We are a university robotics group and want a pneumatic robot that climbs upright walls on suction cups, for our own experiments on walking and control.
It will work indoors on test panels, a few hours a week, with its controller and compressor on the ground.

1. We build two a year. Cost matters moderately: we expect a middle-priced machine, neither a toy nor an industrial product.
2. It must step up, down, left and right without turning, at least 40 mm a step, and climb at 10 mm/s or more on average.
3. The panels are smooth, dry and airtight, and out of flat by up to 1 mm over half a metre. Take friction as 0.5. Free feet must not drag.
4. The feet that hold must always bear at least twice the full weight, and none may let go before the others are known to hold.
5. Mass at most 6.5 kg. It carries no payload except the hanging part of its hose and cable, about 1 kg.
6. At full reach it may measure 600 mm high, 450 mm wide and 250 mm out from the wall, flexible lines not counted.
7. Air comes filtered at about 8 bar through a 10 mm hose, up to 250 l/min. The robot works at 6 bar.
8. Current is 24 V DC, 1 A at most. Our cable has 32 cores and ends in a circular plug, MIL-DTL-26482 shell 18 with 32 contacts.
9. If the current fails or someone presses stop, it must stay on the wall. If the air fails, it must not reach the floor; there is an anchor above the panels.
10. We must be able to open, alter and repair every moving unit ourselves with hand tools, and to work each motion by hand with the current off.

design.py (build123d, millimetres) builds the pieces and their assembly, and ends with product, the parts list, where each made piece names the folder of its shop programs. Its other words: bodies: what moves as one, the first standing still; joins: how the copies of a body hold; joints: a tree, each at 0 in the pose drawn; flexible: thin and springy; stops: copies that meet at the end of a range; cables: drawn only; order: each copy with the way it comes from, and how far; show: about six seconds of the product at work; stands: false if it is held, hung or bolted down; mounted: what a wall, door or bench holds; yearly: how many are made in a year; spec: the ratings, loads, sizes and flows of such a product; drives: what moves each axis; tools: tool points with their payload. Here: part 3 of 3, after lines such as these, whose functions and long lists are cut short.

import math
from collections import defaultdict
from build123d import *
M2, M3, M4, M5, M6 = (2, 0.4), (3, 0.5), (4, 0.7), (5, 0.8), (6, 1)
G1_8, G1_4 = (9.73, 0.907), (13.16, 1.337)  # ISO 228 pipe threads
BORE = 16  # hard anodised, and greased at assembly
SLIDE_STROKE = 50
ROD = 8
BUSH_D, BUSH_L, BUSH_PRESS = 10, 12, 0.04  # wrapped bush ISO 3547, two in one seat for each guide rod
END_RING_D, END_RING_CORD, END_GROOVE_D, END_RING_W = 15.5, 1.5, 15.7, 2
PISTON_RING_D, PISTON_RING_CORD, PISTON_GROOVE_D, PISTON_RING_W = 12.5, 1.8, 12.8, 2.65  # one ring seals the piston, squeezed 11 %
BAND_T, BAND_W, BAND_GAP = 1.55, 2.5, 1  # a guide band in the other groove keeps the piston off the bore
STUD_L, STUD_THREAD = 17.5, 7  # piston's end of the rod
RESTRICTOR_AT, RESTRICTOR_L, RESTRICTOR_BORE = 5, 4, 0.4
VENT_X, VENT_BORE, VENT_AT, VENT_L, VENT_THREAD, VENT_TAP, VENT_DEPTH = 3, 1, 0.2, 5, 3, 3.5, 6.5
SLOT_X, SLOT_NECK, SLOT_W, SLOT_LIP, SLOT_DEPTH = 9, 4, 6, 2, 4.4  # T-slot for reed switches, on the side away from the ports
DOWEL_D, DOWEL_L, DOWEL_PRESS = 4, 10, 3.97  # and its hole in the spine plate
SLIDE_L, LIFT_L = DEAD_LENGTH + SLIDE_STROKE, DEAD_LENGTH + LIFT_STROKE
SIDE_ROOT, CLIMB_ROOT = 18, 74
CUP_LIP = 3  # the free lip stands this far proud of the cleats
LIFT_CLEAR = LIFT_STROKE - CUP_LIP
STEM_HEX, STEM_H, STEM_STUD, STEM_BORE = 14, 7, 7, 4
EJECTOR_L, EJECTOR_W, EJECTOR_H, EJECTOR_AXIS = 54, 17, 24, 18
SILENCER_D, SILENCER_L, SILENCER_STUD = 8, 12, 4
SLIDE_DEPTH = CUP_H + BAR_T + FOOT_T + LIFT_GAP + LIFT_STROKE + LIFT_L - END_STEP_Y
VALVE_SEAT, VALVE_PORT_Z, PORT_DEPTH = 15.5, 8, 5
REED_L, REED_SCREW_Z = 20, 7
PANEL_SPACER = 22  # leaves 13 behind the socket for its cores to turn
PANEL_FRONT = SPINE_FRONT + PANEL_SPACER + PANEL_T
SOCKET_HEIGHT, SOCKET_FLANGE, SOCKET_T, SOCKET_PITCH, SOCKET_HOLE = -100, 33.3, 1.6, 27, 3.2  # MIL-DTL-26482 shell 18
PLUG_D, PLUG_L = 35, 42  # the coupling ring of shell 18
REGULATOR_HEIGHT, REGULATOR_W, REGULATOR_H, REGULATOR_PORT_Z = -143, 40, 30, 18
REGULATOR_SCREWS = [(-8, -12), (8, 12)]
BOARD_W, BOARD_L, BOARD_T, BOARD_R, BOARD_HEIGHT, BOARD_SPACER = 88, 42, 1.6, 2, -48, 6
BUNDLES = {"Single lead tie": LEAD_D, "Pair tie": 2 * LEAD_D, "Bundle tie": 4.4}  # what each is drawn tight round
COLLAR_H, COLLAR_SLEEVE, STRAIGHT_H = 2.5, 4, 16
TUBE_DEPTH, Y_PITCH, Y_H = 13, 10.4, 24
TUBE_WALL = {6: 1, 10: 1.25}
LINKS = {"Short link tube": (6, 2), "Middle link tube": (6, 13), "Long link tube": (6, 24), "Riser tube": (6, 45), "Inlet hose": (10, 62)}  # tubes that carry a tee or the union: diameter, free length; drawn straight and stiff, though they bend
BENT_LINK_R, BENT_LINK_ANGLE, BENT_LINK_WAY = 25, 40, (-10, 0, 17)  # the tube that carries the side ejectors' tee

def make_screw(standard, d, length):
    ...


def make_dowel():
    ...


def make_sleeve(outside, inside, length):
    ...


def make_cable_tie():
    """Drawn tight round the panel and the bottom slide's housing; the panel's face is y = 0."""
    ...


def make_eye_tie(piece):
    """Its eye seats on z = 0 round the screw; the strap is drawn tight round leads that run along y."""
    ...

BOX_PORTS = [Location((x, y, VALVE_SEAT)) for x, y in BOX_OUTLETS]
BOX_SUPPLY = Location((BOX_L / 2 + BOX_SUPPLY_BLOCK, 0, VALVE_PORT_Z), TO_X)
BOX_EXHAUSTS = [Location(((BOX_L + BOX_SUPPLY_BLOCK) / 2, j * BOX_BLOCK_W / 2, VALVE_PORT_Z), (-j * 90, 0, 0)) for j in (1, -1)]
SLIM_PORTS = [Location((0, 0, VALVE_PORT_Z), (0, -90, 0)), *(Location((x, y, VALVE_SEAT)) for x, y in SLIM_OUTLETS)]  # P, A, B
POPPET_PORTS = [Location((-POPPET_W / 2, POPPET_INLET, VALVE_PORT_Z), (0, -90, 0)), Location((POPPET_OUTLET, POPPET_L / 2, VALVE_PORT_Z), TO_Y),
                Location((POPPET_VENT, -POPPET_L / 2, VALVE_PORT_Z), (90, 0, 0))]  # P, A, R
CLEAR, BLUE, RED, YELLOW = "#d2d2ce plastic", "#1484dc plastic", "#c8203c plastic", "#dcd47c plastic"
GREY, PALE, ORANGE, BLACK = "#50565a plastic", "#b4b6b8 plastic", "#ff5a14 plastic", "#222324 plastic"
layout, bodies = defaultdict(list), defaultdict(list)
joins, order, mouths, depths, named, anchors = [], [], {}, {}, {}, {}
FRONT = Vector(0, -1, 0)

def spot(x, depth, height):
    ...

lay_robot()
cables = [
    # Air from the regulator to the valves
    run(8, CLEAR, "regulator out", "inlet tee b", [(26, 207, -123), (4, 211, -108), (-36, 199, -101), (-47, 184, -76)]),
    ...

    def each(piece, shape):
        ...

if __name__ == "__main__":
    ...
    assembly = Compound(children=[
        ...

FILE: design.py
        *each("Cable tie", make_cable_tie()),  # Cable tie
        *each("Single lead tie", make_eye_tie("Single lead tie")),  # Single lead tie
        *each("Pair tie", make_eye_tie("Pair tie")),  # Pair tie
        *each("Bundle tie", make_eye_tie("Bundle tie")),  # Bundle tie
        *each("Dowel", make_dowel()),  # Dowel
        *each("Panel spacer", make_sleeve(6, 3.2, PANEL_SPACER)),  # Panel spacer
        *each("Board spacer", make_sleeve(6, 3.2, BOARD_SPACER)),  # Board spacer
        *each("Frame screw", make_screw("ISO4762", 4, 12)),  # Frame screw
        *each("Rod screw", make_screw("ISO7380", 4, 10)),  # Rod screw
        *each("Tie screw", make_screw("ISO7380", 4, 8)),  # Tie screw
        *each("Bar screw", make_screw("ISO7380", 4, 10)),  # Bar screw
        *each("Valve screw", make_screw("ISO4762", 3, 20)),  # Valve screw
        *each("Panel screw", make_screw("ISO7380", 3, 30)),  # Panel screw
        *each("Short screw", make_screw("ISO4762", 3, 12)),  # Short screw
    ])


# ---- The product ----

ALUMINIUM, HARD_ANODISED, BLACK_ANODISED = "aluminium 6061-T6", "#a0a2a4 hard anodised aluminium", "#222324 anodised aluminium"


def made(folder, material, finish, **more):
    return {"folder": folder, "material": material, "finish": finish, **more}


def thread(size, male, start, end):
    return {"male": male, "d": size[0], "pitch": size[1], "from": list(start), "to": list(end)}


def unit(name, *parts):
    """The parts of one bought unit: (piece, material, finish, grams, threads...)."""
    return {piece: {"bought": name, "material": material, "finish": finish, "grams": grams, **({"threads": threads} if threads else {})} for piece, material, finish, grams, *threads in parts}


def collars(*pieces):
    return [(piece + " collar", "acetal (POM)", ORANGE, 0.3) for piece in pieces]


def seal_and_collar(piece):
    return [(piece + " seal", "rubber NBR", "black rubber", 0.03), *collars(piece)]


def valve_ports(*ports):
    return [thread(M5, False, port.position, (port * Pos(0, 0, -PORT_DEPTH)).position) for port in ports]


def exhaust(male, length):
    return thread(M5, male, (EJECTOR_L / 2, 0, EJECTOR_AXIS), (EJECTOR_L / 2 - length, 0, EJECTOR_AXIS))


M5_STUD, G1_4_STUD = thread(M5, True, (0, 0, 0), (0, 0, -4)), thread(G1_4, True, (0, 0, 0), (0, 0, -8))
PISTON_STUD = thread(M4, True, (0, 0, -STUD_L), (0, 0, STUD_THREAD - STUD_L))
PRESSURE = 0.6  # N/mm2
PUSH, PULL = round(PRESSURE * math.pi * BORE ** 2 / 4), round(PRESSURE * math.pi * (BORE ** 2 - ROD ** 2) / 4)


def slide(name, on, moves, at, axis, low, high):
    return {"name": name, "type": "slide", "on": on, "moves": moves, "at": list(at), "axis": list(axis), "range": [low, high]}


def drive(joint, cylinder, rated, peak, speed):
    return {"joint": joint, "by": named[cylinder], "rated": rated, "peak": peak, "speed": speed}


def end_stops(joint, cylinder, drawn_in, pushed_out):
    return [{"joint": joint, "at": drawn_in, "between": named[cylinder, "Rear cap"]}, {"joint": joint, "at": pushed_out, "between": named[cylinder, "Gland"]}]


def air(start, end, bore):
    inside = [list(mouths[port][1] - mouths[port][2] * COLLAR_H) for port in (start, end)]
    return {"of": "air", "bar": 10 * PRESSURE, "in": inside[0], "out": inside[1], "bore": bore}


HALF = SLIDE_STROKE / 2
SIDES_UP, SIDES_DOWN = ({"right lift": to, "left lift": to} for to in (LIFT_CLEAR, -CUP_LIP))

product = {
    "name": "Pneumatic wall-climbing robot with suction cups",
    "yearly": 2,
    "pieces": {
        "Spine plate": made("spine_plate", ALUMINIUM, "aluminium"),
        "Slide housing": made("slide_housing", ALUMINIUM, HARD_ANODISED),
        "Lift housing": made("lift_housing", ALUMINIUM, HARD_ANODISED),
        "Rear cap": made("rear_cap", ALUMINIUM, "aluminium"),
        "Gland": made("gland", "phosphor bronze", "bronze"),
        "Bumper": made("bumper", "rubber NBR", "black rubber"),
        "Piston half": made("piston_half", ALUMINIUM, "aluminium"),
        "Slide piston rod": made("slide_piston_rod", "hardened shaft steel", "chrome", threads=[PISTON_STUD]),
        "Lift piston rod": made("lift_piston_rod", "hardened shaft steel", "chrome", threads=[PISTON_STUD]),
        "Slide guide rod": made("slide_guide_rod", "hardened shaft steel", "chrome"),
        "Lift guide rod": made("lift_guide_rod", "hardened shaft steel", "chrome"),
        "End plate": made("end_plate", ALUMINIUM, "#74787f anodised aluminium"),
        "Foot plate": made("foot_plate", ALUMINIUM, "aluminium"),
        "Side bar": made("side_bar", ALUMINIUM, "aluminium"),
        "Cross bar": made("cross_bar", ALUMINIUM, "aluminium"),
        "Tie bar": made("tie_bar", ALUMINIUM, "aluminium"),
        "Cup stem": made("cup_stem", ALUMINIUM, "aluminium"),
        "Manifold": made("manifold", ALUMINIUM, "aluminium"),
        "Connector panel": made("connector_panel", "aluminium 5052-H32", "aluminium"),
        "Junction board": made("junction_board", "FR4", "green"),
        **unit(f"wrapped composite bush {ROD} x {BUSH_D} x {BUSH_L}", ("Guide bush", "mild steel strip with sintered bronze and PTFE lining", "tin-plated steel", 2.54)),
        "Circlip": {"bought": "bore circlip DIN 472 19 x 1, groove 20 x 1.1", "material": "spring steel", "finish": "blackened spring steel", "grams": 0.8, "flexible": True},
        "End O-ring": {"bought": f"ORING {END_RING_D}x{END_RING_CORD}"},
        "Piston O-ring": {"bought": f"ORING {PISTON_RING_D}x{PISTON_RING_CORD}"},
        "Guide band": {"bought": f"piston guide ring for a {BORE} mm bore, {BAND_W} x {BAND_T}, split, carbon-filled PTFE", "material": "PTFE", "finish": BLACK, "grams": 0.4, "flexible": True},
        **unit("pneumatic rod seal 8 x 12 x 3, polyurethane u-cup with wiper lip", ("Rod seal", "polyurethane rubber", "blue rubber", 0.2)),
        **unit("ring magnet 15 x 8 x 2.8, bonded neodymium 0.65 T, epoxy coated, magnetised along", ("Piston magnet", "bonded neodymium", "dark grey", 2.1)),
        "Piston nut": {"bought": "ISO4032 M4"},
        **unit("reed switch for a T-slot, operating range 9 mm, 2 wires, 24 V 50 mA", ("Reed switch", "PA6", BLACK, 3, thread(M2, False, (0, 0.2, REED_SCREW_Z), (0, SLOT_DEPTH, REED_SCREW_Z)))),
        **unit("vacuum suction cup 50 mm, flat with cleats, 3 mm lip stroke, polyurethane, G1/8 female, 106 N",
               ("Suction cup fitting", "aluminium", "#24484c paint", 11, thread(G1_8, False, (0, 0, 0), (0, 0, -STEM_STUD - 1))), ("Suction cup", "polyurethane rubber", "#089088 rubber", 8)),
        **unit("vacuum ejector, nozzle 0.5, 85 %, 11 l/min, G1/8, 4 mm push-in, with silencer, port plug and built-in vacuum switch that closes at -0.6 bar, 2 wires, 24 V 50 mA",
               ("Ejector", "PBT", "#303234 plastic", 29, thread(G1_8, False, (0, 0, 0), (0, 0, STEM_STUD + 1)), exhaust(False, PORT_DEPTH)),
               ("Ejector silencer", "HDPE", "#d02848 plastic", 0.5, exhaust(True, SILENCER_STUD)), ("Ejector port plug", "brass", "nickel", 2.8)),
        **unit("pneumatic solenoid valve 5/3, closed middle, five M5 ports, box body, two pilot coils with manual overrides in one head, 24 V DC 1.5 W each",
               ("Slide valve", "aluminium", "#d6d4d8 paint", 38), ("Slide valve port block", "aluminium", BLACK_ANODISED, 15, *valve_ports(*BOX_PORTS)),
               ("Slide valve supply block", "aluminium", BLACK_ANODISED, 9, *valve_ports(BOX_SUPPLY, *BOX_EXHAUSTS)), ("Slide valve coil", "PA6 over copper", "#d6d4d8 plastic", 16)),
        **unit("pneumatic solenoid valve 5/3, closed middle, M5, 18 wide, two pilot coils in one head, 24 V DC 1.5 W each",
               ("Slim valve", "aluminium", "aluminium", 20, *valve_ports(*SLIM_PORTS)), ("Slim valve coil", "PA6 over copper", BLACK, 30)),
        **unit("pneumatic solenoid valve 3/2, open at rest, M5, 18 wide, 24 V DC 1.5 W",
               ("Side vacuum valve", "aluminium", "#3a3c3e paint", 20, *valve_ports(*SLIM_PORTS[:2])), ("Side vacuum valve coil", "PA6 over copper", BLACK, 30)),
        **unit("pneumatic poppet solenoid valve 3/2, open at rest, three M5 ports, coil potted in its body, manual override, 24 V DC 1.5 W",
               ("Centre vacuum valve", "aluminium", BLACK_ANODISED, 48, *valve_ports(*POPPET_PORTS)), ("Centre vacuum valve cap", "brass", "nickel", 14)),
        **unit("air pressure regulator 0.5 to 8.5 bar, G1/4, 550 l/min",
               ("Regulator", "aluminium", "#cfc4b0 paint", 105, *(thread(G1_4, False, (i * REGULATOR_W / 2, 0, REGULATOR_PORT_Z), (i * (REGULATOR_W / 2 - 9), 0, REGULATOR_PORT_Z)) for i in (-1, 1)),
                *(thread(M4, False, (x, y, 0), (x, y, 9)) for x, y in REGULATOR_SCREWS)), ("Regulator knob", "acetal (POM)", "#686c6c plastic", 40), ("Regulator knob cap", "ABS", "#c8cacc plastic", 1)),
        **unit("circular connector MIL-DTL-26482 18-32, square flange, 32 contacts 7.5 A, with its cable plug", ("Tether socket", "aluminium", "#2a2a2e paint", 28), ("Tether plug", "aluminium", "nickel", 55)),
        **unit("one-way flow control elbow M5, 6 mm tube, meter-out, 10 bar", ("Flow control stud", "brass", "nickel", 3.5, M5_STUD), ("Flow control", "PBT", GREY, 4), *seal_and_collar("Flow control")),
        **unit("compact push-in elbow M5, 6 mm tube, orange collar", ("Elbow stud", "brass", "nickel", 2.5, M5_STUD), ("Elbow", "PBT", GREY, 3.2), *seal_and_collar("Elbow")),
        **unit("compact push-in elbow M5, 4 mm tube, orange collar", ("Small elbow stud", "brass", "nickel", 2.5, M5_STUD), ("Small elbow", "PBT", GREY, 2.6), *seal_and_collar("Small elbow")),
        **unit("all-metal push-in elbow G1/4, 10 mm tube, swivelling", ("Inlet elbow", "brass", "nickel", 42, G1_4_STUD), *seal_and_collar("Inlet elbow")),
        **unit("all-metal push-in elbow G1/4, 8 mm tube, swivelling", ("Outlet elbow", "brass", "nickel", 32, G1_4_STUD), *seal_and_collar("Outlet elbow")),
        **unit("compact push-in fitting M5, 6 mm tube, inside hexagon 2.5, orange collar", ("Fitting", "PBT on brass", GREY, 4, M5_STUD), *seal_and_collar("Fitting")),
        **unit("compact push-in fitting M5, 4 mm tube, inside hexagon 2.5, orange collar", ("Small fitting", "PBT on brass", GREY, 3, M5_STUD), *seal_and_collar("Small fitting")),
        **unit("all-metal push-in fitting M5, 6 mm tube, straight, inside hexagon 2.5", ("Nickel fitting", "brass", "nickel", 7, M5_STUD), ("Nickel fitting seal", "rubber NBR", "black rubber", 0.03), ("Nickel fitting collar", "brass", "nickel", 1.5)),
        **unit("push-in union tee, 6 mm tube", ("Tee", "PBT", GREY, 6), *collars("Tee")),
        **unit("push-in Y fitting M5, two 4 mm tubes, swivelling", ("Y fitting", "PBT on brass", GREY, 5, M5_STUD), *seal_and_collar("Y fitting")),
        **unit("push-in reducing tee, 8 to 6 mm run, 6 mm branch", ("Inlet tee", "PBT", "#303234 plastic", 8), *collars("Inlet tee", "Inlet tee large")),
        **unit("push-in reducing tee with lug, 6 mm branch, 4 mm run", ("Side bar tee", "PBT", GREY, 5), *collars("Side bar tee", "Side bar tee branch")),
        **unit("push-in union cross with lug, 4 mm tube", ("Top cross", "PBT", GREY, 5.5), *collars("Top cross")),
        **unit("push-in union tee with lug, 4 mm tube", ("Bottom tee", "PBT", GREY, 4.5), *collars("Bottom tee")),
        **{piece: {"bought": f"polyamide air tube {tube} x {tube - 2 * TUBE_WALL[tube]}, {free + 2 * TUBE_DEPTH} long", "material": "PA12", "finish": CLEAR} for piece, (tube, free) in LINKS.items()},
        "Bent link tube": {"bought": f"polyamide air tube 6 x 4, {BENT_LINK_R * math.radians(BENT_LINK_ANGLE) + 2 * TUBE_DEPTH:.0f} long", "material": "PA12", "finish": CLEAR},
        "Supply hose": {"bought": "polyamide air tube 10 x 7.5, from the compressor", "material": "PA12", "finish": CLEAR},
        **unit("push-in straight union, 10 mm tube", ("Hose union", "PBT", "#686c70 plastic", 12), *collars("Hose union")),
        "Cord knot": {"bought": "barrel knot in the 3 mm polyamide safety cord", "material": "polyamide cord", "finish": YELLOW, "grams": 0.4},

        "Switch set screw": {"bought": "ISO4026 M2x4"},
        "Gallery plug": {"bought": "ISO4026 M6x5"},
        **unit("brass restrictor screw M5 x 4, orifice 0.4", ("Restrictor", "brass", "brass", 0.5, thread(M5, True, (0, 0, 0), (0, 0, -RESTRICTOR_L)))),
        **unit("set screw M3 x 5 with cone point, hexagon socket 1.5", ("Vent screw", "hardened steel", "zinc steel", 0.2, thread(M3, True, (0, 0, 0), (0, 0, -VENT_THREAD)))),
        **unit("rubber edging strip for 5 mm plate, 75 long", ("Edging", "rubber EPDM", "black rubber", 1)),
        **unit("cable tie 2.5 x 300, nylon, 80 N", ("Cable tie", "PA6", CLEAR, 0.7)),
        **{piece: {"bought": f"cable tie 3.6 x 150, screw eye M4, nylon, 180 N, drawn to {bundle:g} mm", "material": "PA6", "finish": CLEAR, "grams": 0.4} for piece, bundle in BUNDLES.items()},
        "Dowel": {"bought": f"ISO2338 {DOWEL_D}x{DOWEL_L}"},
        **unit(f"aluminium round spacer M3 x {PANEL_SPACER}, plain, outside 6", ("Panel spacer", "aluminium", "aluminium", 1.2)),
        **unit("aluminium round spacer M3 x 6, plain, outside 6", ("Board spacer", "aluminium", "aluminium", 0.3)),
        "Frame screw": {"bought": "ISO4762 M4x12", "finish": "zinc steel"},
        "Rod screw": {"bought": "ISO7380 M4x10", "finish": "zinc steel"},
        "Tie screw": {"bought": "ISO7380 M4x8", "finish": "zinc steel"},
        "Bar screw": {"bought": "ISO7380 M4x10", "finish": "zinc steel"},
        "Valve screw": {"bought": "ISO4762 M3x20", "finish": "zinc steel"},
        "Panel screw": {"bought": "ISO7380 M3x30", "finish": "zinc steel"},
        "Short screw": {"bought": "ISO4762 M3x12", "finish": "zinc steel"},
    },
    "bodies": dict(bodies),
    "joins": joins,
    "joints": [
        slide("climb", "chassis", "climb frame", spot(0, SLIDE_DEPTH, CLIMB_ROOT + SLIDE_L), (0, 0, 1), 0, SLIDE_STROKE),
        slide("centre lift", "climb frame", "centre feet", layout["Lift housing"][1].position, FRONT, -CUP_LIP, LIFT_CLEAR),
        slide("right slide", "chassis", "right carriage", spot(SIDE_ROOT + SLIDE_L, SLIDE_DEPTH, 0), (1, 0, 0), -HALF, HALF),
        slide("right lift", "right carriage", "right feet", layout["Lift housing"][0].position, FRONT, -CUP_LIP, LIFT_CLEAR),
        slide("left slide", "chassis", "left carriage", spot(-SIDE_ROOT - SLIDE_L, SLIDE_DEPTH, 0), (1, 0, 0), -HALF, HALF),
        slide("left lift", "left carriage", "left feet", layout["Lift housing"][2].position, FRONT, -CUP_LIP, LIFT_CLEAR),
    ],
    "stops": [  # the bumpers of the bottom slide and bottom lift stop with those of the top ones
        *end_stops("climb", "top slide", 0, SLIDE_STROKE), *end_stops("right slide", "right slide", -HALF, HALF), *end_stops("left slide", "left slide", HALF, -HALF),
        *end_stops("centre lift", "top lift", LIFT_CLEAR, -CUP_LIP), *end_stops("right lift", "right lift", LIFT_CLEAR, -CUP_LIP), *end_stops("left lift", "left lift", LIFT_CLEAR, -CUP_LIP),
    ],
    "drives": [  # forces at 6 bar before the seals' friction; speeds are means over a stroke
        drive("climb", "top slide", PULL, PUSH, 80), drive("climb", "bottom slide", PULL, PUSH, 80),  # on one valve: one pushes while the other pulls, 211 N together either way
        drive("centre lift", "top lift", PULL, PUSH, 40), drive("centre lift", "bottom lift", PULL, PUSH, 40),  # on one valve: both push or both pull
        drive("right slide", "right slide", PULL, PUSH, 80), drive("right lift", "right lift", PULL, PUSH, 40),
        drive("left slide", "left slide", PULL, PUSH, 80), drive("left lift", "left lift", PULL, PUSH, 40),
    ],
    "tools": [{"on": "Tether plug-1", "at": list(spot(0, PANEL_FRONT + PLUG_L, SOCKET_HEIGHT)), "payload_kg": 1}],
    "cables": cables,
    "order": order,
    "show": [
        {"move": {**SIDES_DOWN, "centre lift": -CUP_LIP}, "seconds": 0.2},
        {"move": SIDES_UP, "seconds": 0.3},
        {"move": {"right slide": HALF, "left slide": HALF}, "seconds": 0.5},
        {"move": SIDES_DOWN, "seconds": 0.3},
        {"move": {"centre lift": LIFT_CLEAR}, "seconds": 0.3},
        {"move": {"climb": SLIDE_STROKE}, "seconds": 0.9},
        {"move": {"right slide": -HALF, "left slide": -HALF}, "seconds": 0.9},
        {"move": {"centre lift": -CUP_LIP}, "seconds": 0.3},
        {"move": SIDES_UP, "seconds": 0.3},
        {"move": {"climb": 0}, "seconds": 0.9},
        {"move": {"right slide": HALF, "left slide": HALF}, "seconds": 0.9},
        {"move": SIDES_DOWN, "seconds": 0.3},
    ],
    "stands": False,
    "mounted": [f"Suction cup-{k + 1}" for k in range(8)],  # vacuum holds them to the wall, four or eight at a time
    "spec": {
        "grams": 5500,
        "volts": 24,
        "watts": 12,
        "loads": [{"in": "Slide housing-1", "bar": 10 * PRESSURE}, {"in": "Manifold-1", "bar": 10 * PRESSURE}],
        "flows": [air("union in", "regulator out", 5), air("inlet tee b", "manifold 4", 2)],
    },
}
